**Hand-over after the visit: picking robot for a snack-packing line**

The customer builds packing lines. They need a delta picking robot that hangs over a belt and moves small packs into trays. It needs three driven axes, and the tool stays level. Packs need no turning today, but leave room at the top centre for a turning drive later. Volume: 150 a year.

- Working space: 650 mm diameter, over a full 270 mm of height.
- Payload: 3 kg, gripper included.
- Pace: 150 cycles a minute with 0.1 kg, 100 with 3 kg, on the 25/305/25 mm test path. Repeatability ±0.2 mm.
- Mounting: three M12 screws from above, 120° apart on a 370 mm radius. Frame posts stand on a 1,200 mm circle, and the working robot must stay inside it.
- From the mounting face to the tool face at the lowest pick: 1,100 mm at most.
- Mass: 65 kg at most, with motors.
- Tool face: ISO 9409-1-31.5-4-M5, with vacuum through its middle from a 6 mm hose, 4 mm bore or more.
- The customer sends us their stock servo motors to fit: 230 V, 1 kW, 3.2 N m at 3,000 rpm, 4 N m brake, absolute encoder. Body 72 mm square and 205 mm long, pilot Ø60, four M5 on Ø75, shaft Ø14 x 30. The servo drives stand in their cabinet.
- Air of 5 to 45 °C, dry, with crumbs and dust. Open food passes below: no greased joints below the drives, and the drives closed in.
- With the drives off, one person must be able to move the tool by hand.
- A crash must not wreck the arms. Wearing parts are changed on site.

Price: middle of the market. The customer pays for uptime, not for looks.

We are a small automation builder with our own machine shop. There is no money for casting patterns or large moulds, and two fitters do the final assembly.

## Design

**What the pace asks of a shoulder**

At 150 cycles a minute each 305 mm crossing has 0.2 s: 4 x 0.305 / 0.2² = 30 m/s², with a top speed of 3.05 m/s. With 3 kg the crossing has 0.3 s and 14 m/s². Platform and half the rods add about 1.4 kg (estimate), so 1.5 or 4.4 kg moves.

**1. Link lengths**

Arms are 315 mm and rods 757 mm. Shoulders sit 200 mm from the centre and wrists 50 mm. The far lower rim of the working space then needs 80° down at the shoulder and 122° between tube and rods. A 250 mm arm with the same rods, at the same height, would need 93° and 141°: past plumb and nearer to stretched. Sideways swing is asin(325/757) = 25.4°.

The controller keeps each shoulder between 40° up and 90° down, tube to rods between 35° and 150°, and swing within 30°.

**2. Three drives in a pinwheel**

Each motor lies in line with its shoulder, to one side of its arm. A right-angle gear would shorten the lobe but add lost motion. An outer bearing for the arm would add a second bracket that has to be aligned. The arm therefore sits straight on the gearbox output. Arm plane to motor end is 355 mm, which sets the plate's three lobes.

**3. Ratio 31:1**

- Speed: with the rods 38° from plumb, 3.05 m/s at the tool asks 3.05 x tan 38° / 0.315 = 7.6 rad/s, or about 430°/s. The motor gives 3,000 / 31 = 97 rpm, or 580°/s. A 50:1 gearbox would stop at 360°/s.
- Torque: if one arm takes the whole 60 N of the 3 kg case, 60 x 0.315 / tan 38° = 24 N m. Weight, arm and rotor bring it to about 40 N m, and the light, fast case needs about as much (estimates). Rated torque is 93 N m (3.2 x 31, less losses), and the gearbox bears 143 N m at peak.
- Brake: 4 x 31 = 124 N m. The moving weight on one arm is 43 N x 0.315 m = 14 N m.
- Bearings: the peak gives 143 / 0.315 = 454 N at the elbow, 59 mm from the middle of the output bearings, so 27 N m of tilt. Rods swung 25.4° sideways at the top of the working space stand 61° to the arm in its plane. They also push the elbow with 454 / sin 61° x tan 25.4° = 246 N along the shoulder axis and 454 / tan 61° = 252 N along the arm: 246 x 0.315 m + 252 x 0.059 m = 92 N m, at right angles to the first, so about 96 N m in all. A preloaded back-to-back pair, 60 x 78 mm, is there to take it; the gearbox maker must confirm its tilt limit.
- Hub joint: six M6 of class 12.9 on Ø50 hold 6 x 15 kN x 0.15 x 25 mm = 337 N m by friction.

**4. Arms and rods of carbon tube**

The arm tube is Ø50 x 2. The elbow's 454 N and the 246 N sideways make 516 N together, and at the hub end 516 N x 0.23 m = 119 N m gives 34 MPa. The rods are Ø16 x 1.5 and buckle at π² x 100 GPa x 1,815 mm⁴ / 757² = 3.1 kN.

Tubes come cut and notched. A hollow pin in each fitting clocks them, and 0.5 mm of end float lets the bonding jig, not the tube, set the length.

**5. Dry joints that come apart**

Universal joints with needle bearings would need grease over the food, and a crash would bend something. Instead, Ø12 hardened balls run dry in half-round acetal cups. Springs pull each pair of rods together, and in a crash the cups jump off.

Two springs sit near each end of a pair. Each is 1.6 mm wire, 19 coils, Ø13, stretched 18 mm: about 40 N, so 80 N seats a cup. If one breaks, the other still pulls, but holds the cup only to about 230 / 2 = 115 N of rod force, less than the torque cap allows (see the weak spots); how the robot notices a broken spring and stops is to be worked out. They hook on wire yokes 46.5 mm from the balls, and each yoke rocks in an acetal saddle, clear of the aluminium. The price is a bending moment of 80 N x 46.5 mm = 3.7 N m, which bows a rod by about 1.5 mm.

**6. One plate carries everything**

The plate is 25 mm aluminium, about 21 kg. The same shape in steel would weigh 61 kg and nearly use up the mass limit alone. A casting needs a pattern, and there is no money for one. Each bracket has two dowels 80 mm apart, one in a round hole and one in a slot that takes up pitch error. The Ø95 opening and four M6 on Ø115 are for the later turning drive.

**7. Closed covers, and where the heat goes**

A fan would draw in crumbs, so the covers are closed. An aluminium bridge leads each motor's heat to the plate through a 2 mm pad squeezed by 0.4 mm. The soft pad leaves the gearbox alone to place the motor. Picking loses about 55 W a drive; in 45 °C air the motor case should reach about 71 °C (estimates, to be tested).

Each cover enters a groove in its bracket and is held by one M6 at its tip. Its rim keeps gaps of up to 0.6 mm, which would let in fine dust, so soft silicone is pressed into them all round. It is cut to take a cover off, and run anew afterwards. A silicone plug fills the brake lead's groove over the first cover's rim, and two set screws close the spare M12 holes above the covers, where crumbs would fall in.

**8. Freeing the arms, and finding zero**

A held button under the plate opens all three brakes, only while the drives are off, from a battery-backed 24 V supply. It lies sunk in a guard. For zeroing, a Ø6 pin goes into the bracket and the hub is let down onto it.

**9. Platform, vacuum and cables**

The platform is a 16 mm plate between a tool flange and a cap, with O-rings on both faces. The air path is at least 5 mm wide. Motor cables rise through a 46 mm window into a split entry frame and never flex. The user's hose is tied to a rod.

**How it is made**

- Plate: routed, all dowel seats in one set-up. The words beside the button are engraved after anodising, so they show bright.
- Brackets, bridges, cover blocks, button housing, platform: milled. Each bracket's gearbox seat and bore are cut together.
- Adapters, hubs, elbows, cup holders, tool flange, cap: turned, then milled or drilled. Hubs, elbows and platform are 7075, the other machined aluminium 6061.
- Ball studs: stainless 420, turned, hardened, ground and polished.
- Covers: polycarbonate, vacuum formed over one tool. The edge that enters the groove is routed to size, because the formed wall varies.
- Cups and saddles: moulded acetal, 1,800 of each a year, in small moulds.
- Yokes and springs: stainless 301 wire.
- Bought: gearboxes, carbon tubes, pads, entry frames, button, fitting, cable plugs, groove plug, earth lug, O-rings, fasteners, silicone.

**How it goes together**

1. Build each drive on its bracket: gearbox, adapter, motor. Tighten the shaft clamp through the adapter and plug the hole.
2. Screw button housing, cover blocks and heat bridges under the plate, plug the lead's groove and the two spare holes, then bolt up the drives. The bolts draw each motor into its pad.
3. Close the entry frames round the cables.
4. Bond arms and rods in jigs: arms within 0.05 mm, the two rods of a pair within 0.03 mm of each other.
5. Bolt on the arms, slide in the covers, then seal their rims with silicone.
6. Set the platform on a stand. A spreader holds each pair of rods on its balls while the springs are hooked in.
7. Hang the robot, set the zeros, the torque cap and the stop relay's delay, test brakes and button.

In service the spreader opens a pair. A screw jacks each worn cup out, and the saddles are changed with them.

**Check against the brief**

The model that follows still lacks the arm stops and the buffered supply asked for below, and its release waits for them.

- Three driven axes, level tool: met; each pair of rods forms a parallelogram with its elbow and the platform.
- Working space 650 x 270 mm: met, inside all joint limits: shoulders 33° up to 80° down, tube to rods 42° to 122°, swing 25.4°.
- Payload and pace: torque (about 40 of 80 N m) and speed (430 of 580°/s) suffice at the centre for the crossing, but its 0.2 s leaves no time for the 25 mm lifts; the full path is to be worked out, then tested over the whole space, with the torque cap set.
- Repeatability ±0.2 mm: one arcminute of backlash is 0.09 mm at the elbow; to be tested.
- Mounting: met, three M12 on 370 mm.
- 1,200 mm circle: met; plate 487 mm and elbows about 532 mm from the centre.
- Height: met, 713 + 270 = 983 mm of 1,100 mm.
- Mass: met, about 56 kg (estimate) of 65 kg.
- Tool face and air bore: met, four M5 on Ø31.5 round a Ø20 recess, and 5 mm of air path for the 4 mm asked.
- Customer's motors: pilot Ø60, four M5 on Ø75 and shaft Ø14 x 30 fit. The heat bridges also need bevelled body corners, 32.5 mm from the axis, which the brief doesn't give; the customer must confirm these, and that the encoders bear a case at 71 °C.
- 5 to 45 °C: to be tested.
- No greased joints below the drives, drives closed in: met; silicone fills the gaps of up to 0.6 mm at the covers' rims, a soft plug the brake lead's groove over the first rim, and set screws the two spare M12 holes above the covers; the ball joints run dry, and the gearboxes' grease stays behind shaft seals.
- Moving by hand: missed until the arm stops are in, since a released arm could trap a hand; one hand holds the button, and the other carries up to 60 N (estimate); the drag of the gearboxes is to be tested.
- Crash and on-site changes: provided for; to be tested, as is the life of the dry cups among crumbs and dust, on which uptime hangs.
- Room for a turning drive: met at the plate; the platform would need changing.
- Price: not costed; to be done before release.
- 150 a year with two fitters: no casting pattern or large injection mould is needed, only a forming tool for the covers; the assembly time is to be worked out.

**Weak spots still open**

- The elbows rise about 113 mm above the mounting face in the working space, and about 140 mm at the 40° limit, so the frame must be open there; the customer must confirm it.
- Shoulders have no hard stops. The limits are the controller's, and with the release button held nothing keeps them: a falling arm could trap a hand. Each bracket needs a buffered stop just past both ends of the arm's travel; the buffer's stroke and the stop's strength are to be worked out, for an arm that falls and for one driven into it at full speed. Between the stops an arm can still fall, so words engraved in the plate beside the button say to hold the platform first.
- Under closed covers in 45 °C air a drive gives about 60 N m without end, not 93 (estimate).
- A cup should stay seated to about 230 N of rod force (estimate). Picking needs about 85 N with the payload close under the tool face (estimate), and more if it hangs lower. Full peak torque at the tightest fold of the working space would give 320 N and could lift the cup, and the platform could drop with its load. A cup's 230 N is reached at 143 x 230 / 320 = 103 N m, so the servo drives' torque is capped at 80 N m, twice what picking needs at the centre. That leaves 320 x 80 / 143 = 179 N; a test with the customer's gripper must show whether the cap has to go lower. The cap doesn't limit the brakes, whose 124 N m could give 320 x 124 / 143 = 277 N. At a stop the drives therefore bring the arms to rest first, in about 0.15 s with 3 kg as in picking, and the stop relay cuts torque and closes the brakes 0.3 s after the signal. A power cut, though, closes the brakes at full speed, and 277 N is more than a cup's 230 N. Servo drives and brakes therefore need a buffered supply, not in the model yet, that lets them stop the arms first; the test must then show that the cups stay seated.

design.py (build123d, millimetres) builds the pieces and their assembly, and ends with product, the parts list, where each made piece names the folder of its shop programs. Its other words: bodies: what moves as one, the first standing still; joins: how the copies of a body hold; joints: a tree, each at 0 in the pose drawn; loops: pins that close a linkage; couples: gears, screws, belts and cables; springs: their two ends; cables: drawn only; order: each copy with the way it comes from, and how far; show: about six seconds of the product at work; stands: false if it is held, hung or bolted down; mounted: what a wall, door or bench holds; yearly: how many are made in a year; spec: the ratings, loads, sizes and flows of such a product; drives: what moves each axis; tools: tool points with their payload; tolerances: datums, sizes and fits that matter, by piece. Part 1 of 3:

FILE: design.py
"""Delta picking robot: three geared servo drives under a three-lobed plate, carbon arms and rods, sprung ball joints."""
import math

from build123d import *


# Layout. A leg has x outward and y along its shoulder axis; a drive has x outward, y up and z toward its motor.
LEGS = (90, 210, 330)
SHOULDER_R, SHOULDER_DROP = 200, 65  # from the centre, and under the plate
ARM_LENGTH, ELBOW_DROP = 315, 17  # the balls, along the tube and under its axis
ARM_LIFT = 6.5
ARM_UP, ARM_DOWN = 40, 90  # travel of each shoulder from level, within the coupled limits
FOLD_LIMITS, SKEW_LIMIT = (35, 150), 30  # coupled limits that the controller keeps in every mode, jogging too: from tube to rods, and the rods' sideways swing
WORK_D, WORK_DEPTH = 650, 270  # rated working space, from the platform as it stands downward; it lies inside all these limits
ROD_LENGTH, ROD_SPACING = 757, 107  # ball to ball
PLATFORM_R = 50
LEAD_IN, PRESS, SLIP, PILOT_PLAY = 0.5, 0.02, 0.03, 0.04

# Metric fasteners: pitch, clearance hole, cap head, hexagon key, tapping drill
PITCH = {3: 0.5, 4: 0.7, 5: 0.8, 6: 1, 10: 1.5, 12: 1.75}
CLEAR = {4: 4.5, 5: 5.5, 6: 6.6, 10: 11}
HEAD = {4: 7, 5: 8.5, 6: 10}
KEY = {4: 3, 5: 4, 6: 5}
CORE = {3: 2.5, 4: 3.3, 5: 4.2, 6: 5, 10: 8.5, 12: 10.2}

# Base plate
PLATE_T, PLATE_HUB_R, OPENING_D, PLATE_FILLET = 25, 176, 95, 20
LOBE_R, LOBE_TIP, LOBE_FLANK = 80, 355, 35  # radius, its centre along the drive, angle of the inner flank
FRAME_HOLE = (212, -303)  # M12 in each lobe
SECOND_PATTERN = ((LEGS[0], (242, -331)), (LEGS[1], (183, -391)))  # M12, closed by set screws, since they open above the covers
EYE_HOLE = (90, -47)  # M10 for lifting eyes
OPTION_PCD = 115  # four M6 for the rotary axis option
WINDOW, WINDOW_FILLET = 46, 6  # under each entry frame

# Drive bracket
BRACKET_FACE, BRACKET_T, BRACKET_DEPTH, BRACKET_FILLET = 35, 27, 76, 20
GUSSET_FOOT, BRACKET_CHAMFER = -5, 2  # where the 45 degree gussets leave the back, and the bevel round the back's edge
BRACKET_LIP_D, BRACKET_LIP_T, BRACKET_RECESS_D, GUSSET_GAP = 74, 4, 121, 112
BRACKET_BOLTS = ((60, 12.5), (-60, 12.5), (68, 62.5), (-68, 62.5))  # M10: x, and z from the face
BRACKET_DOWELS = ((40, 12.5), (-40, 12.5))  # in the plate, the first meets a slot and the second a round hole
DOWEL_D, DOWEL_LENGTH, DOWEL_IN = 8, 24, 12
DOWEL_SLOT, DOWEL_SLOT_DEPTH, DOWEL_CORE = 1, 14, 7.8  # the slot's free length toward the other dowel takes up the error in their pitch
ZERO_PIN_D, ZERO_PIN_DEPTH, ZERO_PIN_ALONG = 6, 10, 40  # seat of the zeroing pin (ISO 2338 6 x 40): the hub's lower flank rests on it when the tube is level
GROOVE_W, GROOVE_DEPTH, GROOVE_PLAY = 3, 4.5, 0.3  # takes the cover's tongue

# Gearbox, from its output face: flange output to ISO 9409-1-50, two planetary stages; teeth, rollers and balls are left out
RATIO, OUTPUT_FACE = 31, 32
OUTPUT_D, OUTPUT_PCD, OUTPUT_BORE = 63, 50, 31.5
OUTPUT_SCREWS, OUTPUT_PIN = [67.5 + 45 * k for k in range(6)], 22.5
GEAR_NOSE, GEAR_SEAT, GEAR_BACK = 8, BRACKET_FACE + BRACKET_T - OUTPUT_FACE, 61
GEAR_PILOT_D, GEAR_FLANGE_D, GEAR_FLANGE_T, GEAR_PCD, GEAR_BODY_D = 90, 118, 7, 109, 96
GEAR_SCREWS = 8
GEAR_END = 85
OUTPUT_RING_D, OUTPUT_SUN_D, OUTPUT_STAGE = 63, 14, (44, 56)  # pitch circles and place
INPUT_RING_D, INPUT_SUN_D, INPUT_STAGE = 51, 11, (63, 72)
OUTPUT_JOURNAL, OUTPUT_BEARING_D, OUTPUT_BEARING_W, OUTPUT_BEARINGS = 60, 78, 10, (16, 28)  # two 71812 angular contact bearings, back to back on a rib of the housing
OUTPUT_RIB_D, OUTPUT_NUT, OUTPUT_SEAL = 72, (68, 5), (80, 7)  # a ring nut M60 x 1 preloads them against the flange's shoulder
INPUT_BEARING = (20, 37, 9)  # 6904
CLAMP_D, CLAMP_START, CLAMP_END, CLAMP_SCREW = 36, 87, 112, (12, 104)

# Motor adapter: bell and square plate in one piece
ADAPTER_LENGTH, ADAPTER_FLANGE_T, ADAPTER_NECK_D, ADAPTER_BLOCK = 57, 10, 68, 28
ADAPTER_SQUARE, ADAPTER_CORNER_D, ADAPTER_PCD = 70, 92, 86
ADAPTER_SCREWS = [22.5 + 45 * k for k in (0, 3, 4, 7)]
ADAPTER_POCKET_W, ADAPTER_POCKET_OUT = 10, 0.5  # the screws' pockets in the 45 degree bell end a little outside their holes, so that the cutter passes the square

# Servo motor, which the buyer adds; from its flange: pilot 60, bolt circle 75, shaft 14 x 30
MOTOR_SQUARE, MOTOR_LENGTH, MOTOR_FLANGE_T, MOTOR_PILOT_D, MOTOR_PCD = 72, 205, 8, 60, 75
MOTOR_BEVEL = 32.5  # from its axis to the four slanted sides, which leave a way to the screws
SHAFT_D, SHAFT_LENGTH = 14, 30
STATOR_D, AIR_GAP_D, STATOR = 60, 38, (24, 120)
MOTOR_BEARINGS = ((3, 15), (128, 140))
BRAKE, ENCODER = (143, 170), (176, 201)
SOCKET_X, SOCKET_DROP, SOCKET_Z, SOCKET_NOSE = 18, 58, 180, 30  # M23 angled sockets
POWER_PLUG, SIGNAL_PLUG, PLUG_THREAD = (28, 76), (26, 58), 8  # diameter and length

# Heat bridge, from the motor's three upper sides to the plate
BRIDGE_W, BRIDGE_H, BRIDGE_LENGTH, BRIDGE_Z = 50, 40, 120, 282
BRIDGE_SCREW_PITCH, BRIDGE_GRIP, BRIDGE_RELIEF = 80, 21, (14, 10)  # the relief takes the end of a long frame bolt
PAD_T, PAD_SQUEEZE, PAD_LENGTH = 2, 0.4, 116  # the soft pad takes up the error in height, so the gearbox alone places the motor

# Cover: depth and straight flank at even steps from the bracket to the lobe's centre
COVER_HALF, COVER_WALL, COVER_DRAFT, COVER_TRIM = 79, 2, 3, 12
COVER_ROWS = ((140.6, 65), (140.6, 65), (141, 64), (144, 59), (151, 51), (161, 42), (173, 33), (182, 26), (186, 22), (186, 22))
COVER_SCREW_DROP, COVER_SCREW_HOLE, COVER_GAP, COVER_TRIM_R = 12, 7, 0.6, 3  # the gap is to the plate and the gussets
TONGUE_CUT, TONGUE_LENGTH = 0.4, 5  # the formed wall is thickest at the keel, so the edge that enters the groove is routed to size
BLOCK_W, BLOCK_H, BLOCK_LENGTH, BLOCK_TIP_W, BLOCK_SCREW_X, BLOCK_SCREW_Z, BLOCK_FOOT = 36, 18, 24, 8, 10, 16, 5

# Cable entry frame and earth point, placed in the drive's x and z
ENTRY_AT, ENTRY_W, ENTRY_L, ENTRY_H = (44.5, 198), 58, 73, 17
INSERT, INSERT_H, INSERT_RIB = 21, 18, (1.5, 6)
ENTRY_SCREWS, ENTRY_TIES = (32, 61), 49.5
POWER_D, SIGNAL_D, EARTH_D = 9, 7, 4
EARTH_Z, LUG_LENGTH, LUG_BARREL, EARTH_WASHER_T = 252, 20, 3.2, 0.6  # a serrated washer cuts through the anodising

# Brake release button, under the plate beside the first cover; inward of it the plate is engraved HOLD PLATFORM FIRST, in letters 10 high
BUTTON_X, BUTTON_THREAD, BUTTON_LENGTH, BUTTON_BEZEL, BUTTON_NUT = -104, 19, 19, (22, 2), (22, 3)  # M19 x 1
BUTTON_D, BUTTON_H, BUTTON_TRAVEL = 14, 6, 2
HOUSING_W, HOUSING_L, HOUSING_H, HOUSING_POCKET, HOUSING_FLOOR, HOUSING_HOLE = 40, 64, 31, 32, 3, 19.2
HOUSING_GUARD, HOUSING_SCREW_PITCH, HOUSING_SEAT = (26, 3), 48, (8, 4.5)  # the button lies sunk in the guard, so that nothing presses it by chance
RELEASE_D, RELEASE_BEND, RELEASE_GROOVE = 4, 12, 6  # its lead passes over the cover's rim in a square groove of the plate
GROOVE_PLUG = 10  # length of the soft plug that fills the groove round the lead, over the rim

# Upper arm
TUBE_D, TUBE_WALL, TUBE_START, TUBE_END = 50, 2, 85, 306
BOND, BOND_END = 0.1, 0.5  # glue line round a tube, and at its end, which lets the bonding jig set the length
PIN_D, PIN_BORE, PIN_LENGTH, PIN_AT, NOTCH_PLAY = 3, 1.8, 6, 3.5, 0.1  # a hollow pin in each fitting clocks it in a notch of the tube's end
SPIGOT_D, SPIGOT_BORE, SPIGOT_LENGTH = TUBE_D - 2 * TUBE_WALL - 2 * BOND, 40, 40
HUB_R, NECK_R, NECK_START, HUB_FLARE, HUB_BAR_R = 31.5, 26.5, 24, 13.5, 45
HUB_HOLLOW_END, HUB_PILOT_H, HUB_POCKET = 45, 3, (24, 27)
HUB_VENT_D, HUB_VENT_AT = 3, 50  # lets the air out in bonding, behind the bracket
HUB_SEAT, HUB_SEAT_D = 6.5, 10.5  # counterbores
BAR_LENGTH, BAR_H = 62, 16
ELBOW_NOSE, ELBOW_CROWN, ELBOW_CHIN, ELBOW_FLOOR = 17, 2, 3, 2

# Ball joints and forearms
BALL_D, STUD_COLLAR_D, STUD_COLLAR_H, STUD_FLATS, STUD_CONE_D, STUD_NECK_D = 12, 13, 4, 11, 10.5, 6.5
BALL_SWING = 42
BALL_FLAT = 3  # at the pole, 0.2 under the sphere: the grinding runs out over its edge, and the cup bears on the ring round it
STUD_THREAD, STUD_TAPPED, STUD_RELIEF, STUD_RELIEF_R = 12.5, 14, (4.6, 2), 0.5  # M6
STUD_PILOT, STUD_PLAY = (7, 2.5), 0.02  # ground with the ball, it centres the stud in a reamed seat
STUD_REACH = (ROD_SPACING - BAR_LENGTH) / 2
CUP_D, CUP_H, CUP_PLAY, CUP_BEAD, CUP_BEAD_AT, CUP_GROOVE_W = 15, 7.5, 0.05, 0.3, 6.3, 1.3
FINGERS, FINGER_T, FINGER_ROOT, FINGER_GAP, FINGER_ROOM = 6, 0.7, 3.5, 4, 0.8  # they click the cup into its holder
HOLDER_D, HOLDER_TIP_R, HOLDER_LENGTH, HOLDER_END_D = 25, 10.5, 80, 19
HOLDER_WIDEST, HOLDER_FLAT, HOLDER_RAMP, HOLDER_CONE = 20, 30, 45, 50
HOLDER_BLEND, HOLDER_WAIST_D = 6, 24  # from flat to ramp, and the band under the yoke
ROD_D, ROD_WALL, ROD_GRIP = 16, 1.5, 30
ROD_MODULUS = 100  # GPa along the tube: the springs bow it by 1.5 and shorten it by under 0.01
YOKE_AT, YOKE_WIRE, YOKE_HALF, YOKE_SLANT, YOKE_HOOK = 46.5, 3, 17, 30, 105
YOKE_BEND_R = 6  # the least that spring wire bears
YOKE_SEAT, YOKE_REACH, YOKE_TAIL, YOKE_SWING = HOLDER_D / 2, 33, 1.5, 35
SADDLE_L, SADDLE_W, SADDLE_H, SADDLE_PLAY = 26, 6, 3, 0.1  # the yoke rocks in it, clear of the aluminium; changed with the cups
SADDLE_END_PLAY = 0.3  # its seat flares into both bends of the yoke, and so keeps it centred
SADDLE_PEG, SADDLE_CORE, SADDLE_PRESS, SADDLE_LEAD = (4, 3), 1.8, 0.08, 0.3
SPRING_D, SPRING_WIRE, SPRING_COILS, SPRING_OFFSET = 13, 1.6, 19, 7
SPRING_STRETCH = 18  # as fitted: about 40 N each, so a cup is seated with 80 N, and with 70 N at the rim of the working space

# Platform and tool flange (ISO 9409-1-31.5-4-M5)
PLATFORM_FLAT, PLATFORM_FLAT_W, PLATFORM_BORE = 27, 21, 12  # 16 of the flat is left between its fillets, for the fitting's sealing shoulder
PLATFORM_POCKET, POCKET_FILLET = ((25, 13), (42, 18), (52, 7)), 4
TOOL_D, TOOL_LENGTH, TOOL_PCD, TOOL_RECESS, TOOL_PIN, TOOL_AIR = 40, 36, 31.5, (20, 3), 5, 6
CAP_D, CAP_T, CAP_NECK_D, CAP_NECK_H, CAP_SEAT, CAP_SEAT_D, CAP_HOLE = 42, 6, 36, 3, 5, 10, (8, 6)
TIE_X, REGISTER_H = 13, 3
ORING, ORING_GROOVE = (14, 1.5), (13.9, 18.1, 1.15)
PORT_D, PORT_PITCH, PORT_DEPTH, PORT_AIR = 9.728, 0.907, 8, 5  # G1/8


def polar(r, angle):
    return r * math.cos(math.radians(angle)), r * math.sin(math.radians(angle))


def tan(angle):
    return math.tan(math.radians(angle))


def tangent_angle(r, point):
    """Where the line from the point touches a circle about the origin, counter-clockwise of the point."""
    return math.degrees(math.atan2(point[1], point[0]) + math.acos(r / math.hypot(*point)))


def outline(plane, *points):
    with BuildSketch(plane) as sketch:
        Polygon(*points, align=None)
    return sketch.sketch


def half_section(*points):
    """Radius and height, to be revolved about Z."""
    return outline(Plane.XZ, *points)


def hexagon(flats, z):
    with BuildSketch(Plane.XY.offset(z)) as sketch:
        RegularPolygon(flats / 2, 6, major_radius=False)
    return sketch.sketch


def drill_depth(d, depth):
    """The full diameter of a tapping drill goes two pitches past the thread."""
    return depth + 2 * PITCH[d]


def tapped(d, depth):
    """The room of a blind tapped hole, from z = 0 down."""
    core, deep = CORE[d] / 2, drill_depth(d, depth)
    with BuildPart() as hole:
        revolve(half_section((0, 0), (d / 2, 0), (d / 2, -depth), (core, -depth), (core, -deep), (0, -deep - core / tan(70))), Axis.Z)
    return hole.part


def reamed(d, depth):
    """The room of a blind dowel hole with its lead-in, from z = 0 down."""
    r, core = d / 2, round(d) / 2 - 0.1
    with BuildPart() as hole:
        revolve(half_section((0, 0), (r + LEAD_IN, 0), (r, -LEAD_IN), (r, -depth), (core, -depth), (core, -depth - 1), (0, -depth - 1 - core / tan(70))), Axis.Z)
    return hole.part


def facing(at, way):
    return Plane(origin=at, z_dir=way).location


UP, DOWN = (0, 0, 1), (0, 0, -1)
ON_FLOOR, HANGING = (Align.CENTER, Align.CENTER, Align.MIN), (Align.CENTER, Align.CENTER, Align.MAX)
ADAPTER_AT = OUTPUT_FACE + GEAR_BACK
MOTOR_AT = ADAPTER_AT + ADAPTER_LENGTH
COVER_START = BRACKET_FACE + BRACKET_T - GROOVE_DEPTH + 0.5
BLOCK_AT = LOBE_TIP + COVER_HALF - COVER_WALL - 0.1
INSERTS = [(ENTRY_AT[0] + i * INSERT / 2, ENTRY_AT[1] + j * INSERT / 2) for i, j in ((1, -1), (-1, 1), (1, 1), (-1, -1))]  # power, encoder, earth, brake release
ENTRY_HOLES = [(ENTRY_AT[0] + i * ENTRY_SCREWS[0] / 2, ENTRY_AT[1] + j * ENTRY_SCREWS[1] / 2) for i in (1, -1) for j in (1, -1)]
BLOCK_HOLES = [(i * BLOCK_SCREW_X, BLOCK_AT - BLOCK_SCREW_Z) for i in (1, -1)]
EARTH_HOLE = (INSERTS[2][0], EARTH_Z)
BRIDGE_HOLES = [(0, BRIDGE_Z + j * BRIDGE_SCREW_PITCH / 2) for j in (1, -1)]
BUTTON_AT = (BUTTON_X, INSERTS[3][1])
HOUSING_HOLES = [(BUTTON_X, BUTTON_AT[1] + j * HOUSING_SCREW_PITCH / 2) for j in (1, -1)]


def on_plate(x, z):
    """A drive's x and z as its leg's x and y."""
    return SHOULDER_R + x, -z


DOWEL_SLOT_AT, DOWEL_HOLE_AT = [on_plate(x, BRACKET_FACE + z) for x, z in BRACKET_DOWELS]


def dowel_slot():
    """The room of the slot with its lead-in, from z = 0 up."""
    with BuildPart() as slot:
        with BuildSketch():
            SlotCenterToCenter(DOWEL_SLOT, DOWEL_D + SLIP)
        extrude(amount=DOWEL_SLOT_DEPTH)
        with BuildSketch():
            SlotCenterToCenter(DOWEL_SLOT, DOWEL_D + 2 * LEAD_IN)
        extrude(amount=LEAD_IN, taper=45)
    return slot.part


def plate_outline():
    root = Vector(SHOULDER_R, -LOBE_TIP) + Vector(*polar(LOBE_R, 180 + LOBE_FLANK))
    inner = root + Vector(*polar(LOBE_TIP + 50, 90 + LOBE_FLANK))
    with BuildSketch() as lobe:
        with BuildLine():
            Polyline(root, inner, (0, -BRACKET_FACE), (SHOULDER_R + LOBE_R, -BRACKET_FACE), (SHOULDER_R + LOBE_R, -LOBE_TIP))
            ThreePointArc((SHOULDER_R + LOBE_R, -LOBE_TIP), (SHOULDER_R, -LOBE_TIP - LOBE_R), root)
        make_face()
    with BuildSketch() as plate:
        Circle(PLATE_HUB_R)
        with PolarLocations(0, 3, start_angle=LEGS[0]):
            add(lobe.sketch)
        fillet([v for v in plate.vertices() if math.hypot(v.X, v.Y) < SHOULDER_R + LOBE_R + PLATE_FILLET], PLATE_FILLET)
    return plate.sketch


def make_base_plate():
    with BuildPart() as plate:
        extrude(plate_outline(), -PLATE_T)
        Hole(OPENING_D / 2)
        with PolarLocations(OPTION_PCD / 2, 4, start_angle=45):
            Hole(3)
        with Locations(*[Rot(Z=leg) * Pos(*at) for leg, at in SECOND_PATTERN]):
            Hole(6)
        with BuildSketch():
            with PolarLocations(0, 3, start_angle=LEGS[0]):
                with Locations(on_plate(*ENTRY_AT)):
                    RectangleRounded(WINDOW, WINDOW, WINDOW_FILLET)
                with Locations(*[on_plate(x, BRACKET_FACE + z) for x, z in BRACKET_BOLTS]):
                    Circle(CLEAR[10] / 2)
                with Locations(DOWEL_SLOT_AT):
                    Circle(DOWEL_CORE / 2)
                with Locations(DOWEL_HOLE_AT):
                    Circle((DOWEL_D + SLIP) / 2)
                with Locations(FRAME_HOLE):
                    Circle(6)
                with Locations(EYE_HOLE):
                    Circle(5)
        extrude(amount=-PLATE_T, mode=Mode.SUBTRACT)
        with PolarLocations(0, 3, start_angle=LEGS[0]):
            with Locations(*[on_plate(*at) for at in ENTRY_HOLES]):
                add(tapped(4, 10), mode=Mode.SUBTRACT)
            with Locations(*[facing((*on_plate(*at), -PLATE_T), DOWN) for at in BLOCK_HOLES]):
                add(tapped(4, 10), mode=Mode.SUBTRACT)
            with Locations(*[facing((*on_plate(*at), -PLATE_T), DOWN) for at in BRIDGE_HOLES]):
                add(tapped(5, 11), mode=Mode.SUBTRACT)
            with Locations((*DOWEL_HOLE_AT, -PLATE_T)):
                Cone(DOWEL_D / 2 + LEAD_IN, DOWEL_D / 2, LEAD_IN, align=ON_FLOOR, mode=Mode.SUBTRACT)
            with Locations((*DOWEL_SLOT_AT, -PLATE_T)):
                add(dowel_slot(), mode=Mode.SUBTRACT)
        with Locations(Rot(Z=LEGS[0]) * facing((*on_plate(*EARTH_HOLE), -PLATE_T), DOWN)):
            add(tapped(5, 11), mode=Mode.SUBTRACT)
        with Locations(*[Rot(Z=LEGS[0]) * facing((*on_plate(*at), -PLATE_T), DOWN) for at in HOUSING_HOLES]):
            add(tapped(4, 10), mode=Mode.SUBTRACT)
        with BuildSketch(Plane.XY.offset(-PLATE_T).rotated((0, 0, LEGS[0]))):
            SlotArc(Edge.make_line(on_plate(*BUTTON_AT), on_plate(*INSERTS[3])), RELEASE_GROOVE)
        extrude(amount=RELEASE_GROOVE, mode=Mode.SUBTRACT)
    return plate.part


COVER_R = COVER_HALF - SHOULDER_DROP * tan(COVER_DRAFT)  # round the gearbox
TONGUE_R = COVER_R - TONGUE_CUT
GROOVE_R = TONGUE_R + GROOVE_PLAY - GROOVE_W / 2
GROOVE_TOP = GUSSET_FOOT + 1
HUB_FLANK = tangent_angle(HUB_R, (TUBE_START, NECK_R))
ZERO_PIN_AT = tuple(Vector(HUB_R + ZERO_PIN_D / 2, ZERO_PIN_ALONG).rotate(Axis.Z, -HUB_FLANK))[:2]


def gusset_cut(back, z):
    """All that lies behind the bracket's back, whose face stands at z."""
    rise, low = BRACKET_DEPTH - BRACKET_T, -2 * LOBE_R
    return outline(Plane.YZ, (low, z), (GUSSET_FOOT, z), (GUSSET_FOOT + rise, z + rise), (LOBE_R, z + rise), (LOBE_R, back), (low, back))


def make_drive_bracket():
    with BuildPart() as bracket:
        with BuildSketch():
            Circle(LOBE_R)
            Rectangle(2 * LOBE_R, LOBE_R, align=(Align.CENTER, Align.MIN), mode=Mode.SUBTRACT)
            Rectangle(2 * LOBE_R, SHOULDER_DROP, align=(Align.CENTER, Align.MIN))
        extrude(amount=BRACKET_DEPTH)
        fillet([e for e in bracket.edges().group_by(Axis.Z)[0] if e.center().Y < SHOULDER_DROP - 1], BRACKET_FILLET)
        extrude(gusset_cut(BRACKET_DEPTH + 1, BRACKET_T), 2 * LOBE_R, both=True, mode=Mode.SUBTRACT)
        back = [e for e in bracket.edges() if min(v.Z for v in e.vertices()) > BRACKET_T - 1 and e.center().Y < SHOULDER_DROP - 1]
        chamfer([e for e in back if e.geom_type == GeomType.CIRCLE or abs(e.center().X) > LOBE_R - 1], BRACKET_CHAMFER)
        lip, seat, recess = BRACKET_LIP_D / 2, GEAR_PILOT_D / 2, BRACKET_RECESS_D / 2
        revolve(half_section((0, 0), (lip, 0), (lip, BRACKET_LIP_T), (seat, BRACKET_LIP_T), (seat, BRACKET_T - LEAD_IN), (seat + LEAD_IN, BRACKET_T),
                             (recess, BRACKET_T), (recess, BRACKET_DEPTH), (0, BRACKET_DEPTH)), Axis.Z, mode=Mode.SUBTRACT)
        with Locations((0, 0, BRACKET_T)):
            Box(GUSSET_GAP, LOBE_R, BRACKET_DEPTH, align=(Align.CENTER, Align.MIN, Align.MIN), mode=Mode.SUBTRACT)
        with BuildSketch(Plane.XY.offset(BRACKET_T - GROOVE_DEPTH)):
            start = math.degrees(math.asin(-GROOVE_TOP / GROOVE_R))
            SlotArc(Edge.make_three_point_arc(polar(GROOVE_R, 180 + start), (0, -GROOVE_R), polar(GROOVE_R, -start)), GROOVE_W)
        extrude(amount=2 * GROOVE_DEPTH, mode=Mode.SUBTRACT)
        with Locations((0, 0, BRACKET_T)), PolarLocations(GEAR_PCD / 2, GEAR_SCREWS):
            add(tapped(5, 11), mode=Mode.SUBTRACT)
        with Locations(*[facing((x, SHOULDER_DROP, z), (0, 1, 0)) for x, z in BRACKET_BOLTS]):
            add(tapped(10, 20.5), mode=Mode.SUBTRACT)
        with Locations(*[facing((x, SHOULDER_DROP, z), (0, 1, 0)) for x, z in BRACKET_DOWELS]):
            add(reamed(DOWEL_D - PRESS, DOWEL_IN), mode=Mode.SUBTRACT)
        with Locations(facing((*ZERO_PIN_AT, 0), DOWN)):  # behind the hub
            add(reamed(ZERO_PIN_D + PRESS, ZERO_PIN_DEPTH), mode=Mode.SUBTRACT)
    return bracket.part


OUTPUT_NUT_AT = OUTPUT_BEARINGS[1] + OUTPUT_BEARING_W


def make_gearbox_housing():
    """Bearing case and ring gears, which their maker screws together; drawn as one"""
    seal, rib, rib_start = OUTPUT_SEAL[0] / 2, OUTPUT_RIB_D / 2, OUTPUT_BEARINGS[0] + OUTPUT_BEARING_W
    pilot, flange, body, spigot = GEAR_PILOT_D / 2 - 0.01, GEAR_FLANGE_D / 2, GEAR_BODY_D / 2, MOTOR_PILOT_D / 2 - 0.01
    race, rear, input_seat = OUTPUT_BEARING_D / 2, GEAR_SEAT + GEAR_FLANGE_T, GEAR_END - INPUT_BEARING[2] - 1
    with BuildPart() as housing:
        revolve(half_section((seal, GEAR_NOSE), (pilot - 1, GEAR_NOSE), (pilot - 1, GEAR_SEAT - 11), (pilot, GEAR_SEAT - 10), (pilot, GEAR_SEAT), (flange, GEAR_SEAT),
                             (flange, rear), (body, rear), (body, rear + 9), (body - 1, rear + 10), (body - 1, rear + 13), (body, rear + 14), (body, GEAR_BACK), (spigot, GEAR_BACK),
                             (spigot, GEAR_BACK + 8), (spigot - 1, GEAR_BACK + 9), (spigot - 1, GEAR_END), (INPUT_BEARING[1] / 2, GEAR_END), (INPUT_BEARING[1] / 2, input_seat),
                             (15, input_seat), (15, input_seat - 2), (INPUT_RING_D / 2, input_seat - 2), (INPUT_RING_D / 2, GEAR_BACK - 4), (OUTPUT_RING_D / 2, GEAR_BACK - 4),
                             (OUTPUT_RING_D / 2, OUTPUT_STAGE[0]), (race, OUTPUT_STAGE[0]), (race, OUTPUT_BEARINGS[1]), (rib, OUTPUT_BEARINGS[1]), (rib, rib_start), (race, rib_start),
                             (race, GEAR_NOSE + OUTPUT_SEAL[1]), (seal, GEAR_NOSE + OUTPUT_SEAL[1])), Axis.Z)
        with Locations((0, 0, rear)), PolarLocations(GEAR_PCD / 2, GEAR_SCREWS):
            Hole(CLEAR[5] / 2, GEAR_FLANGE_T)
        with Locations(*[(*polar(ADAPTER_PCD / 2, a), GEAR_BACK) for a in ADAPTER_SCREWS]):
            Hole(2.5, 10)
    return housing.part


OUTPUT_PLANETS, INPUT_PLANETS = (OUTPUT_RING_D + OUTPUT_SUN_D) / 4, (INPUT_RING_D + INPUT_SUN_D) / 4
PLANET_PIN, SUN_PILOT = 8, 6


def make_gearbox_output():
    """Output flange and carrier of the second stage."""
    r, bore, journal = OUTPUT_D / 2, OUTPUT_BORE / 2, OUTPUT_JOURNAL / 2
    with BuildPart() as output:
        revolve(half_section((0, 6), (bore, 6), (bore, LEAD_IN), (bore + LEAD_IN, 0), (r - LEAD_IN, 0), (r, LEAD_IN), (r, OUTPUT_BEARINGS[0]), (journal, OUTPUT_BEARINGS[0]),
                             (journal, OUTPUT_STAGE[0] - 1), (journal - 1, OUTPUT_STAGE[0]), (12, OUTPUT_STAGE[0]), (12, OUTPUT_STAGE[0] - 1),
                             (SUN_PILOT / 2 + 0.05, OUTPUT_STAGE[0] - 1), (SUN_PILOT / 2 + 0.05, 16), (0, 16)), Axis.Z)
        with Locations((0, 0, OUTPUT_STAGE[0])), PolarLocations(OUTPUT_PLANETS, 4):
            Cylinder(PLANET_PIN / 2, OUTPUT_STAGE[1] - OUTPUT_STAGE[0], align=ON_FLOOR)
        with Locations(*[polar(OUTPUT_PCD / 2, a) for a in OUTPUT_SCREWS]):
            Hole(3, 12)
        with Locations(polar(OUTPUT_PCD / 2, OUTPUT_PIN)):
            Hole(3.01, 7)  # 6 H7
    return output.part


def make_gearbox_carrier():
    """Carrier of the first stage, with the sun of the second."""
    sun, disc = OUTPUT_SUN_D / 2 - 0.05, INPUT_RING_D / 2 - 2
    with BuildPart() as carrier:
        revolve(half_section((SUN_PILOT / 2 + 0.05, OUTPUT_STAGE[0]), (sun, OUTPUT_STAGE[0]), (sun, OUTPUT_STAGE[1] + 1), (disc, OUTPUT_STAGE[1] + 1), (disc, INPUT_STAGE[0]),
                             (7, INPUT_STAGE[0]), (7, INPUT_STAGE[0] - 1), (SUN_PILOT / 2 + 0.05, INPUT_STAGE[0] - 1)), Axis.Z)
        with Locations((0, 0, INPUT_STAGE[0])), PolarLocations(INPUT_PLANETS, 3):
            Cylinder(PLANET_PIN / 2, INPUT_STAGE[1] - INPUT_STAGE[0], align=ON_FLOOR)
    return carrier.part


def make_planet(ring_d, sun_d, stage):
    return make_ring(PLANET_PIN, (ring_d - sun_d) / 2 - 0.1, stage[1] - stage[0])  # at its pitch circle


def make_output_bearing(cup):
    """The outer ring, or the inner one with its balls."""
    race, play = (OUTPUT_JOURNAL + OUTPUT_BEARING_D) / 4 + 1, 0.05
    side, r = (OUTPUT_BEARING_D / 2, race + play) if cup else (OUTPUT_JOURNAL / 2, race)
    with BuildPart() as bearing:
        revolve(half_section((side, 0), (r + 1.5, 0), (r - 1.5, OUTPUT_BEARING_W), (side, OUTPUT_BEARING_W)), Axis.Z)
    return bearing.part


def make_shaft_seal():
    r, outer, width = OUTPUT_D / 2, OUTPUT_SEAL[0] / 2, OUTPUT_SEAL[1]
    with BuildPart() as seal:
        revolve(half_section((r + 1, 0), (outer, 0), (outer, width), (outer - 2, width), (outer - 2, 2), (r + 3, 2), (r + 3, 6), (r + 1, 6), (r, 4.5), (r, 4), (r + 1, 2)), Axis.Z)
    return seal.part


def make_gearbox_input():
    """Sun of the first stage, with the slit hub that grips the motor shaft."""
    journal, hub, (x, z) = INPUT_BEARING[0] / 2, CLAMP_D / 2, CLAMP_SCREW
    with BuildPart() as shaft:
        revolve(half_section((0, OUTPUT_STAGE[0] - 7), (SUN_PILOT / 2, OUTPUT_STAGE[0] - 7), (SUN_PILOT / 2, INPUT_STAGE[0]),
                             (INPUT_SUN_D / 2 - 0.05, INPUT_STAGE[0]), (INPUT_SUN_D / 2 - 0.05, INPUT_STAGE[1] + 1), (journal, INPUT_STAGE[1] + 1), (journal, CLAMP_START),
                             (hub, CLAMP_START), (hub, CLAMP_END), (SHAFT_D / 2 + LEAD_IN, CLAMP_END), (SHAFT_D / 2, CLAMP_END - LEAD_IN), (SHAFT_D / 2, CLAMP_START), (0, CLAMP_START)), Axis.Z)
        with Locations((hub / 2, 0, CLAMP_END)):
            Box(hub, 1.5, 17, align=HANGING, mode=Mode.SUBTRACT)
        with Locations(facing((x, -6, z), (0, -1, 0))):
            Cylinder(4.75, hub, align=ON_FLOOR, mode=Mode.SUBTRACT)
            Cylinder(CLEAR[5] / 2, 6, align=HANGING, mode=Mode.SUBTRACT)
            Cylinder(2.5, 2 * hub, align=HANGING, mode=Mode.SUBTRACT)
    return shaft.part


ACCESS_AT = (CLAMP_SCREW[0], -ADAPTER_SQUARE / 2, CLAMP_SCREW[1] - GEAR_BACK)
ADAPTER_BELL = ADAPTER_FLANGE_T + (GEAR_BODY_D - ADAPTER_NECK_D) / 2
ADAPTER_POCKETS = [(x + math.copysign(ADAPTER_POCKET_OUT, x), y) for x, y in (polar(ADAPTER_PCD / 2, a) for a in ADAPTER_SCREWS)]


def make_motor_adapter():
    bore, flange, neck, corner = MOTOR_PILOT_D / 2, GEAR_BODY_D / 2, ADAPTER_NECK_D / 2, ADAPTER_CORNER_D / 2
    block = ADAPTER_LENGTH - ADAPTER_BLOCK
    with BuildPart() as adapter:
        revolve(half_section((bore + LEAD_IN, 0), (flange, 0), (flange, ADAPTER_FLANGE_T), (neck, ADAPTER_BELL), (neck, block), (corner, block), (corner, ADAPTER_LENGTH),
                             (bore + LEAD_IN, ADAPTER_LENGTH), (bore, ADAPTER_LENGTH - LEAD_IN), (bore, LEAD_IN)), Axis.Z)
        with BuildSketch(Plane.XY.offset(block)):
            Circle(GEAR_BODY_D)
            Rectangle(ADAPTER_SQUARE, ADAPTER_SQUARE, mode=Mode.SUBTRACT)
        extrude(amount=ADAPTER_BLOCK, mode=Mode.SUBTRACT)
        with BuildSketch(Plane.XY.offset(ADAPTER_FLANGE_T)):
            for x, y in ADAPTER_POCKETS:
                SlotCenterPoint((2 * x, y), (x, y), ADAPTER_POCKET_W)
        extrude(amount=ADAPTER_BELL - ADAPTER_FLANGE_T, mode=Mode.SUBTRACT)
        with Locations(*[polar(ADAPTER_PCD / 2, a) for a in ADAPTER_SCREWS]):
            Hole(CLEAR[5] / 2, ADAPTER_FLANGE_T)
        with Locations((0, 0, ADAPTER_LENGTH)), PolarLocations(MOTOR_PCD / 2, 4, start_angle=45):
            add(tapped(5, 11), mode=Mode.SUBTRACT)
        with Locations(facing(ACCESS_AT, (0, -1, 0))):
            Hole(5, 15)
    return adapter.part


def motor_profile(z):
    """A square with a bevel at each corner, which leaves a way to the screws."""
    with BuildSketch(Plane.XY.offset(z)) as profile:
        Rectangle(MOTOR_SQUARE, MOTOR_SQUARE)
        Rectangle(2 * MOTOR_BEVEL, 2 * MOTOR_BEVEL, rotation=45, mode=Mode.INTERSECT)
    return profile.sketch


def make_motor_housing():
    (front, front_end), (rear, _) = MOTOR_BEARINGS
    with BuildPart() as housing:
        with BuildSketch():
            RectangleRounded(MOTOR_SQUARE, MOTOR_SQUARE, 8)
            with PolarLocations(MOTOR_PCD / 2, 4, start_angle=45):
                Circle(CLEAR[5] / 2, mode=Mode.SUBTRACT)
        extrude(amount=MOTOR_FLANGE_T)
        extrude(motor_profile(MOTOR_FLANGE_T), MOTOR_LENGTH - MOTOR_FLANGE_T)
        revolve(half_section((0, 0), (0, -2.5), (MOTOR_PILOT_D / 2 - LEAD_IN, -2.5), (MOTOR_PILOT_D / 2 - 0.01, -2), (MOTOR_PILOT_D / 2 - 0.01, 0)), Axis.Z)
        revolve(half_section((0, -3), (9, -3), (9, front), (20, front), (20, front_end + 2), (STATOR_D / 2, front_end + 2), (STATOR_D / 2, rear - 3), (15, rear - 3), (15, rear), (20, rear),
                             (20, BRAKE[0]), (STATOR_D / 2, BRAKE[0]), (STATOR_D / 2, MOTOR_LENGTH - 4), (0, MOTOR_LENGTH - 4)), Axis.Z, mode=Mode.SUBTRACT)
        with Locations(*[(i * SOCKET_X, -SOCKET_DROP, SOCKET_Z) for i in (1, -1)]):
            with Locations(facing((0, -13, 0), (0, 1, 0))):
                Cylinder(13, SOCKET_DROP + 13 - MOTOR_SQUARE / 2 + 3, align=ON_FLOOR)
            Cylinder(11.5, SOCKET_NOSE, align=HANGING)
    return housing.part


def make_motor_rotor():
    r, magnets = SHAFT_D / 2, AIR_GAP_D / 2 - 0.5
    with BuildPart() as rotor:
        revolve(half_section((0, -SHAFT_LENGTH), (r - LEAD_IN, -SHAFT_LENGTH), (r, LEAD_IN - SHAFT_LENGTH), (r, 0), (8.5, 0), (8.5, MOTOR_BEARINGS[0][1]), (11, MOTOR_BEARINGS[0][1]),
                             (11, STATOR[0] + 8), (magnets, STATOR[0] + 8), (magnets, STATOR[1] - 8), (11, STATOR[1] - 8), (11, MOTOR_BEARINGS[1][0]), (8.5, MOTOR_BEARINGS[1][0]),
                             (8.5, BRAKE[1]), (4.5, BRAKE[1]), (4.5, ENCODER[1] - 5), (0, ENCODER[1] - 5)), Axis.Z)
    return rotor.part


def make_motor_stator():
    bore, r, (start, end) = AIR_GAP_D / 2, STATOR_D / 2, STATOR
    with BuildPart() as stator:
        revolve(half_section((bore + 2, start), (r - 2, start), (r - 2, start + 8), (r, start + 8), (r, end - 8), (r - 2, end - 8), (r - 2, end), (bore + 2, end),
                             (bore + 2, end - 8), (bore, end - 8), (bore, start + 8), (bore + 2, start + 8)), Axis.Z)
    return stator.part


def make_motor_brake():
    with BuildPart() as brake:
        revolve(half_section((9, BRAKE[0]), (STATOR_D / 2, BRAKE[0]), (STATOR_D / 2, BRAKE[1] - 9), (24, BRAKE[1] - 9), (24, BRAKE[1] - 4), (28, BRAKE[1] - 4), (28, BRAKE[1]), (9, BRAKE[1])), Axis.Z)
    return brake.part


def make_motor_encoder():
    with BuildPart() as encoder:
        revolve(half_section((4.6, ENCODER[0]), (24, ENCODER[0]), (24, ENCODER[1]), (0, ENCODER[1]), (0, ENCODER[1] - 4), (4.6, ENCODER[1] - 4)), Axis.Z)
    return encoder.part


def make_plug(cable, d, length):
    """M23 plug with its coupling nut; the socket enters from z = 0."""
    r = d / 2
    with BuildPart() as plug:
        revolve(half_section((11.5, 0), (r, 0), (r, 16), (r - 1.5, 17), (r - 1.5, length - 14), (r - 0.5, length - 13), (r - 0.5, length - 5), (cable / 2 + 2, length), (cable / 2, length),
                             (cable / 2, length - 12), (0, length - 12), (0, PLUG_THREAD), (11.5, PLUG_THREAD)), Axis.Z)
    return plug.part


BRIDGE_GAP = PAD_T - PAD_SQUEEZE
BRIDGE_RELIEFS = [(k * (FRAME_HOLE[0] - SHOULDER_R), k * (-FRAME_HOLE[1] - BRIDGE_Z)) for k in (1, -1)]  # two, so that it fits either way round


def cradle(gap):
    """The motor's three upper sides moved out by gap, from lip to lip of the bridge; the plate's underside is at y = 0."""
    top, lip, slant = MOTOR_SQUARE / 2 + gap, SHOULDER_DROP - BRIDGE_H, (MOTOR_BEVEL + gap) * math.sqrt(2)
    return [(i * (slant - y), y - SHOULDER_DROP) for i, y in ((-1, lip), (-1, top), (1, top), (1, lip))]


def make_heat_bridge():
    """Its seat at y = 0, and its length along Z."""
    half = BRIDGE_W / 2
    with BuildPart() as bridge:
        extrude(outline(Plane.XY, (half, 0), (-half, 0), (-half, -BRIDGE_H), *cradle(BRIDGE_GAP), (half, -BRIDGE_H)), BRIDGE_LENGTH / 2, both=True)
        with Locations(*[facing((x, -BRIDGE_H, z - BRIDGE_Z), (0, -1, 0)) for x, z in BRIDGE_HOLES]):
            CounterBoreHole(CLEAR[5] / 2, 5, BRIDGE_H - BRIDGE_GRIP)
        with Locations(*[facing((x, 0, z), (0, 1, 0)) for x, z in BRIDGE_RELIEFS]):
            Hole(BRIDGE_RELIEF[0] / 2, BRIDGE_RELIEF[1])
    return bridge.part


def make_thermal_pad():
    """As it lies in the bridge, before the motor squeezes it."""
    with BuildPart() as pad:
        extrude(outline(Plane.XY, *cradle(BRIDGE_GAP - PAD_T), *reversed(cradle(BRIDGE_GAP))), PAD_LENGTH / 2, both=True)
    return pad.part


def cover_flank(depth, straight, inset):
    """Half a section of the cover from keel to rim: an ellipse that runs into a drafted flank, moved in by inset."""
    b, flank = depth - straight, Vector(tan(COVER_DRAFT), 1)
    a = math.sqrt((COVER_HALF - straight * flank.X) ** 2 - (b * flank.X) ** 2)
    turns = [math.atan2(a, b * flank.X) * k / 100 for k in range(101)]
    fine = [Vector(a * math.sin(t), -straight - b * math.cos(t)) - Vector(b * math.sin(t), -a * math.cos(t)).normalized() * inset for t in turns]
    line = Wire.make_polygon(fine + [fine[-1] + flank * (COVER_TRIM - fine[-1].Y)], close=False)
    marks = [k / 16 for k in range(17)]
    return Edge.make_spline([line @ t for t in marks], [Vector(line.length, 0), flank.normalized() * line.length], parameters=marks, scale=False)


def cover_body(inset):
    """The cover as a solid, before it is trimmed: a loft from the bracket that ends in half a turn about the lobe's centre."""
    start, sections = COVER_START - 1, []
    for k, row in enumerate(COVER_ROWS):
        flank = cover_flank(*row, inset)
        other = flank.mirror(Plane.YZ)
        sections.append(Pos(Z=start + (LOBE_TIP - start) * k / (len(COVER_ROWS) - 1)) * Face(Wire([flank, Edge.make_line(flank @ 1, other @ 1), other])))
    top = Vector(0, (flank @ 1).Y)
    end = Pos(Z=LOBE_TIP) * Face(Wire([flank, Edge.make_line(flank @ 1, top), Edge.make_line(top, flank @ 0)]))
    with BuildPart() as body:
        loft(sections)
        revolve(end, Axis((0, 0, LOBE_TIP), (0, -1, 0)), 180)
    return body.part


def cover_side():
    """What the trim leaves of the formed shell, seen from the side."""
    z, rise, low, far = BRACKET_FACE + BRACKET_T + COVER_GAP, BRACKET_DEPTH - BRACKET_T, -3 * COVER_HALF, LOBE_TIP + 2 * COVER_HALF
    foot = GUSSET_FOOT - SHOULDER_DROP
    with BuildSketch(Plane.YZ) as side:
        Polygon((low, COVER_START), (foot - (z - COVER_START), COVER_START), (foot + rise, z + rise), (-COVER_GAP, z + rise), (-COVER_GAP, far), (low, far), align=None)
        fillet(side.vertices().sort_by_distance((foot + rise, z + rise))[0], COVER_TRIM_R)
    return side.sketch


COVER_SCREW = Pos(0, -COVER_SCREW_DROP, LOBE_TIP + COVER_HALF - COVER_SCREW_DROP * tan(COVER_DRAFT)) * Rot(X=COVER_DRAFT)  # square to the wall


def make_cover():
    with BuildPart() as cover:
        add(cover_body(0))
        add(cover_body(COVER_WALL), mode=Mode.SUBTRACT)
        extrude(cover_side(), 2 * COVER_HALF, both=True, mode=Mode.INTERSECT)
        with BuildSketch(Plane.XY.offset(COVER_START + TONGUE_LENGTH)):
            with Locations((0, -SHOULDER_DROP)):
                Circle(LOBE_R)
                Circle(TONGUE_R, mode=Mode.SUBTRACT)
        extrude(amount=-2 * TONGUE_LENGTH, mode=Mode.SUBTRACT)
        with Locations(COVER_SCREW):
            Hole(COVER_SCREW_HOLE / 2, 10)
    return cover.part


BLOCK_R, BLOCK_THREAD = BLOCK_AT - LOBE_TIP, Pos(Z=-BLOCK_AT) * COVER_SCREW * Pos(Z=-COVER_WALL)


def make_cover_block():
    with BuildPart() as block:
        with BuildSketch():
            Polygon((BLOCK_W / 2, 0), (-BLOCK_W / 2, 0), (-BLOCK_W / 2, -4), (-BLOCK_TIP_W / 2, -BLOCK_H), (BLOCK_TIP_W / 2, -BLOCK_H), (BLOCK_W / 2, -4), align=None)
        extrude(amount=-BLOCK_LENGTH)
        with Locations((0, 0, -BLOCK_R)):  # the cover's inside, with its draft
            Cone(BLOCK_R, BLOCK_R - BLOCK_H * tan(COVER_DRAFT), BLOCK_H, rotation=(90, 0, 0), align=ON_FLOOR, mode=Mode.INTERSECT)
        with Locations(*[facing((i * BLOCK_SCREW_X, -BLOCK_FOOT, -BLOCK_SCREW_Z), (0, -1, 0)) for i in (1, -1)]):
            Cylinder(4, BLOCK_H, align=ON_FLOOR, mode=Mode.SUBTRACT)
            Hole(CLEAR[4] / 2, BLOCK_FOOT)
        with Locations(BLOCK_THREAD):
            add(tapped(6, 14), mode=Mode.SUBTRACT)
    return block.part


def make_entry_half():
    """One of two like halves; each has a clearance hole and a threaded one for the screws that join them."""
    with BuildPart() as half:
        Box(ENTRY_W / 2, ENTRY_L, ENTRY_H, align=(Align.MIN, Align.CENTER, Align.MIN))
        chamfer(half.edges().group_by(Axis.Z)[-1] + half.edges().filter_by(Axis.Z), LEAD_IN)
        Box(2 * INSERT, 2 * INSERT, ENTRY_H, align=ON_FLOOR, mode=Mode.SUBTRACT)
        with Locations(*[(0, j * INSERT, ENTRY_H / 2) for j in (1, -1)]):
            Box(INSERT, 2 * INSERT_RIB[0], INSERT_RIB[1], align=(Align.MIN, Align.CENTER, Align.CENTER))
        with Locations(*[(ENTRY_SCREWS[0] / 2, j * ENTRY_SCREWS[1] / 2, ENTRY_H) for j in (1, -1)]):
            CounterBoreHole(CLEAR[4] / 2, 4, 4.5)
        with Locations(*[facing((ENTRY_W / 2, j * ENTRY_TIES / 2, ENTRY_H / 2 - 1), (1, 0, 0)) for j in (1, -1)]):
            Hole(3.75, 5)
        with Locations(facing((ENTRY_W / 2, ENTRY_TIES / 2, ENTRY_H / 2 - 1), (1, 0, 0))):
            Hole(CLEAR[4] / 2)
        with Locations(facing((ENTRY_W / 2, -ENTRY_TIES / 2, ENTRY_H / 2 - 1), (1, 0, 0))):
            Hole(2)
    return half.part


def make_insert(cable):
    with BuildPart() as insert:
        Box(INSERT, INSERT, INSERT_H, align=ON_FLOOR)
        chamfer(insert.edges().group_by(Axis.Z)[-1], 1)
        with Locations(*[(0, j * INSERT / 2, ENTRY_H / 2) for j in (1, -1)]):
            Box(INSERT, 2 * INSERT_RIB[0], INSERT_RIB[1], mode=Mode.SUBTRACT)
        with Locations((0, 0, INSERT_H)):
            Hole(POWER_D / 2, 4)
            if cable:
                Hole(cable / 2)
    return insert.part


def make_earth_lug():
    with BuildPart() as lug:
        with BuildSketch():
            Circle(5)
            Rectangle(LUG_LENGTH - 8, 5, align=(Align.MIN, Align.CENTER))
            Circle(2.65, mode=Mode.SUBTRACT)
        extrude(amount=1)
        with Locations(facing((LUG_LENGTH, 0, LUG_BARREL), (1, 0, 0))):
            Cylinder(3, 10, align=HANGING)
            Hole(EARTH_D / 2, 8)
    return lug.part


BUTTON_SEAT = HOUSING_H - HOUSING_GUARD[1]


def make_button_housing():
    """Its seat on the plate at z = 0, and its length along Y."""
    with BuildPart() as housing:
        with BuildSketch():
            SlotOverall(HOUSING_L, HOUSING_W, rotation=90)
        extrude(amount=HOUSING_H)
        Cylinder(HOUSING_POCKET / 2, BUTTON_SEAT - HOUSING_FLOOR, align=ON_FLOOR, mode=Mode.SUBTRACT)
        with Locations((0, 0, HOUSING_H)):
            CounterBoreHole(HOUSING_HOLE / 2, HOUSING_GUARD[0] / 2, HOUSING_GUARD[1])
            with GridLocations(0, HOUSING_SCREW_PITCH, 1, 2):
                CounterBoreHole(CLEAR[4] / 2, HOUSING_SEAT[0] / 2, HOUSING_SEAT[1])
    return housing.part


def make_release_switch():
    """The bezel bears on z = 0; the lead is potted into its back."""
    r, (bezel, high), bore, lead = BUTTON_THREAD / 2, BUTTON_BEZEL, BUTTON_D / 2 + 0.05, RELEASE_D / 2
    floor = high - BUTTON_H - BUTTON_TRAVEL
    with BuildPart() as switch:
        revolve(half_section((0, floor), (0, 3 - BUTTON_LENGTH), (lead, 3 - BUTTON_LENGTH), (lead, -BUTTON_LENGTH), (r - 1, -BUTTON_LENGTH), (r, 1 - BUTTON_LENGTH), (r, 0), (bezel / 2, 0),
                             (bezel / 2, high - 1), (bezel / 2 - 1, high), (bore, high), (bore, floor)), Axis.Z)
    return switch.part


def make_release_nut():
    with BuildPart() as nut:
        extrude(hexagon(BUTTON_NUT[0], 0), -BUTTON_NUT[1])
        Hole(BUTTON_THREAD / 2)
    return nut.part


def make_groove_plug():
    """Flush with the plate's underside at z = 0, and its length along X; its slit is left out."""
    with BuildPart() as plug:
        Box(GROOVE_PLUG, RELEASE_GROOVE, RELEASE_GROOVE, align=HANGING)
        with Locations(facing((GROOVE_PLUG / 2, 0, -RELEASE_GROOVE / 2), (1, 0, 0))):
            Hole(RELEASE_D / 2)
    return plug.part


HUB_TANGENT = polar(HUB_R, HUB_FLANK)
NECK_ROOT_R = NECK_R + (HUB_TANGENT[1] - NECK_R) * (TUBE_START - NECK_START) / (TUBE_START - HUB_TANGENT[0])
HUB_FLARE_END = TUBE_START - (HUB_BAR_R - NECK_R) / tan(HUB_FLARE)

HUB_PIN, ELBOW_PIN = [facing((x, BOND - TUBE_D / 2, z), (0, -1, 0)) for x, z in ((TUBE_START + PIN_AT, 0), (0, -PIN_AT))]  # under the arm
TUBE_LENGTH = TUBE_END - TUBE_START - BOND_END


def hub_outline():
    x, y = HUB_TANGENT
    with BuildSketch() as sketch:
        with BuildLine():
            Polyline((x, -y), (TUBE_START, -NECK_R), (TUBE_START, NECK_R), (x, y))
            ThreePointArc((x, y), (-HUB_R, 0), (x, -y))
        make_face()
    return sketch.sketch

def make_arm_hub():
    tip, spigot, bore = TUBE_START + SPIGOT_LENGTH, SPIGOT_D / 2, SPIGOT_BORE / 2
    pilot, top = (OUTPUT_BORE - PILOT_PLAY) / 2, OUTPUT_FACE + HUB_PILOT_H
    with BuildPart() as hub:
        extrude(hub_outline(), OUTPUT_FACE)
        revolve(outline(Plane.XY, (-HUB_R - 1, 0), (-HUB_R - 1, HUB_BAR_R), (HUB_FLARE_END, HUB_BAR_R), (TUBE_START, NECK_R), (TUBE_START, 0)), Axis.X, mode=Mode.INTERSECT)
        revolve(outline(Plane.XY, (NECK_START, 0), (NECK_START, -NECK_ROOT_R), (TUBE_START, -NECK_R), (TUBE_START, 0)), Axis.X, 180)
        revolve(outline(Plane.XY, (TUBE_START, 0), (TUBE_START, spigot), (tip - 1, spigot), (tip, spigot - 1), (tip, 0)), Axis.X)
        revolve(outline(Plane.XY, (HUB_HOLLOW_END, 0), (HUB_HOLLOW_END, bore), (tip, bore), (tip, 0)), Axis.X, mode=Mode.SUBTRACT)
        revolve(half_section((0, OUTPUT_FACE), (pilot, OUTPUT_FACE), (pilot, top - LEAD_IN), (pilot - LEAD_IN, top), (0, top)), Axis.Z)
        with Locations((0, 0, top)):
            Hole(HUB_POCKET[0] / 2, HUB_POCKET[1])
        with Locations(*[facing((*polar(OUTPUT_PCD / 2, a), 0), DOWN) for a in OUTPUT_SCREWS]):
            CounterBoreHole(CLEAR[6] / 2, HUB_SEAT_D / 2, HUB_SEAT, OUTPUT_FACE)
        with Locations((*polar(OUTPUT_PCD / 2, OUTPUT_PIN), OUTPUT_FACE)):
            add(reamed(6 - PRESS, 10), mode=Mode.SUBTRACT)
        with Locations((HUB_VENT_AT, 0, OUTPUT_FACE)):
            Cylinder(HUB_VENT_D / 2, OUTPUT_FACE, align=HANGING, mode=Mode.SUBTRACT)
        with Locations(HUB_PIN):
            Hole(PIN_D / 2, PIN_LENGTH)
    return hub.part


def make_tube(d, wall, length):
    """Carbon tube as its supplier cuts it, with a notch at each end on the -y side."""
    with BuildPart() as tube:
        Cylinder(d / 2, length, align=ON_FLOOR)
        Hole(d / 2 - wall)
        with BuildSketch(Plane.XZ):
            with Locations((0, 0), (0, length)):
                SlotCenterToCenter(2 * (PIN_AT + BOND_END), PIN_D + NOTCH_PLAY, rotation=90)
        extrude(amount=d, mode=Mode.SUBTRACT)
    return tube.part


def make_clocking_pin():
    """ISO 8750 coiled pin, from z = 0 down."""
    r, bore = PIN_D / 2, PIN_BORE / 2
    with BuildPart() as pin:
        revolve(half_section((bore, 0), (r - 0.15, 0), (r, -0.5), (r, 0.5 - PIN_LENGTH), (r - 0.15, -PIN_LENGTH), (bore, -PIN_LENGTH)), Axis.Z)
    return pin.part


def stud_seat():
    """The room of a ball stud's reamed pilot and its thread, from z = 0 down."""
    r, depth = STUD_PILOT[0] / 2, STUD_PILOT[1] + 1
    with BuildPart() as seat:
        add(tapped(6, STUD_TAPPED))
        revolve(half_section((0, 0), (r + LEAD_IN, 0), (r, -LEAD_IN), (r, -depth), (0, -depth - r / tan(59))), Axis.Z)
    return seat.part


ELBOW_BALL = (0, -ELBOW_DROP, ARM_LENGTH - TUBE_END)
BAR_TOP, BAR_BOTTOM = BAR_H / 2 - ELBOW_DROP, -BAR_H / 2 - ELBOW_DROP
ELBOW_SLOPE = math.degrees(math.atan2(ELBOW_NOSE - ELBOW_CROWN, TUBE_D / 2 - BAR_TOP + 2))


def elbow_outline():
    x, y = polar(TUBE_D / 2, tangent_angle(TUBE_D / 2, (BAR_LENGTH / 2, BAR_TOP)))
    with BuildSketch() as sketch:
        with BuildLine():
            Polyline((-x, y), (-BAR_LENGTH / 2, BAR_TOP), (-BAR_LENGTH / 2, BAR_BOTTOM), (BAR_LENGTH / 2, BAR_BOTTOM), (BAR_LENGTH / 2, BAR_TOP), (x, y))
            ThreePointArc((x, y), (0, TUBE_D / 2), (-x, y))
        make_face()
    return sketch.sketch


def make_elbow():
    """Z along the tube, from its end; X along the line of the balls."""
    spigot, bore, crown = SPIGOT_D / 2, SPIGOT_BORE / 2, TUBE_D / 2
    with BuildPart() as elbow:
        extrude(elbow_outline(), ELBOW_NOSE)
        chamfer(elbow.edges().group_by(Axis.Z)[-1].sort_by(Axis.Y)[0], ELBOW_CHIN)
        extrude(outline(Plane.YZ, (BAR_TOP - 2, ELBOW_NOSE), (crown + 1, ELBOW_CROWN - tan(ELBOW_SLOPE)), (crown + 1, ELBOW_NOSE)), BAR_LENGTH, both=True, mode=Mode.SUBTRACT)
        revolve(half_section((0, 0), (spigot, 0), (spigot, 1 - SPIGOT_LENGTH), (spigot - 1, -SPIGOT_LENGTH), (bore, -SPIGOT_LENGTH), (bore, -ELBOW_FLOOR), (0, -ELBOW_FLOOR)), Axis.Z)
        with Locations(*[facing((i * BAR_LENGTH / 2, *ELBOW_BALL[1:]), (i, 0, 0)) for i in (1, -1)]):
            add(stud_seat(), mode=Mode.SUBTRACT)
        with Locations(ELBOW_PIN):
            Hole(PIN_D / 2, PIN_LENGTH)
    return elbow.part


STUD_NECK = STUD_REACH - math.sqrt(BALL_D ** 2 - STUD_NECK_D ** 2) / 2
STUD_TOP = STUD_REACH + math.sqrt(BALL_D ** 2 - BALL_FLAT ** 2) / 2
STUD_CONE_END = STUD_NECK - 2.5
STUD_RUN_OUT = STUD_PILOT[1] + STUD_RELIEF[1]
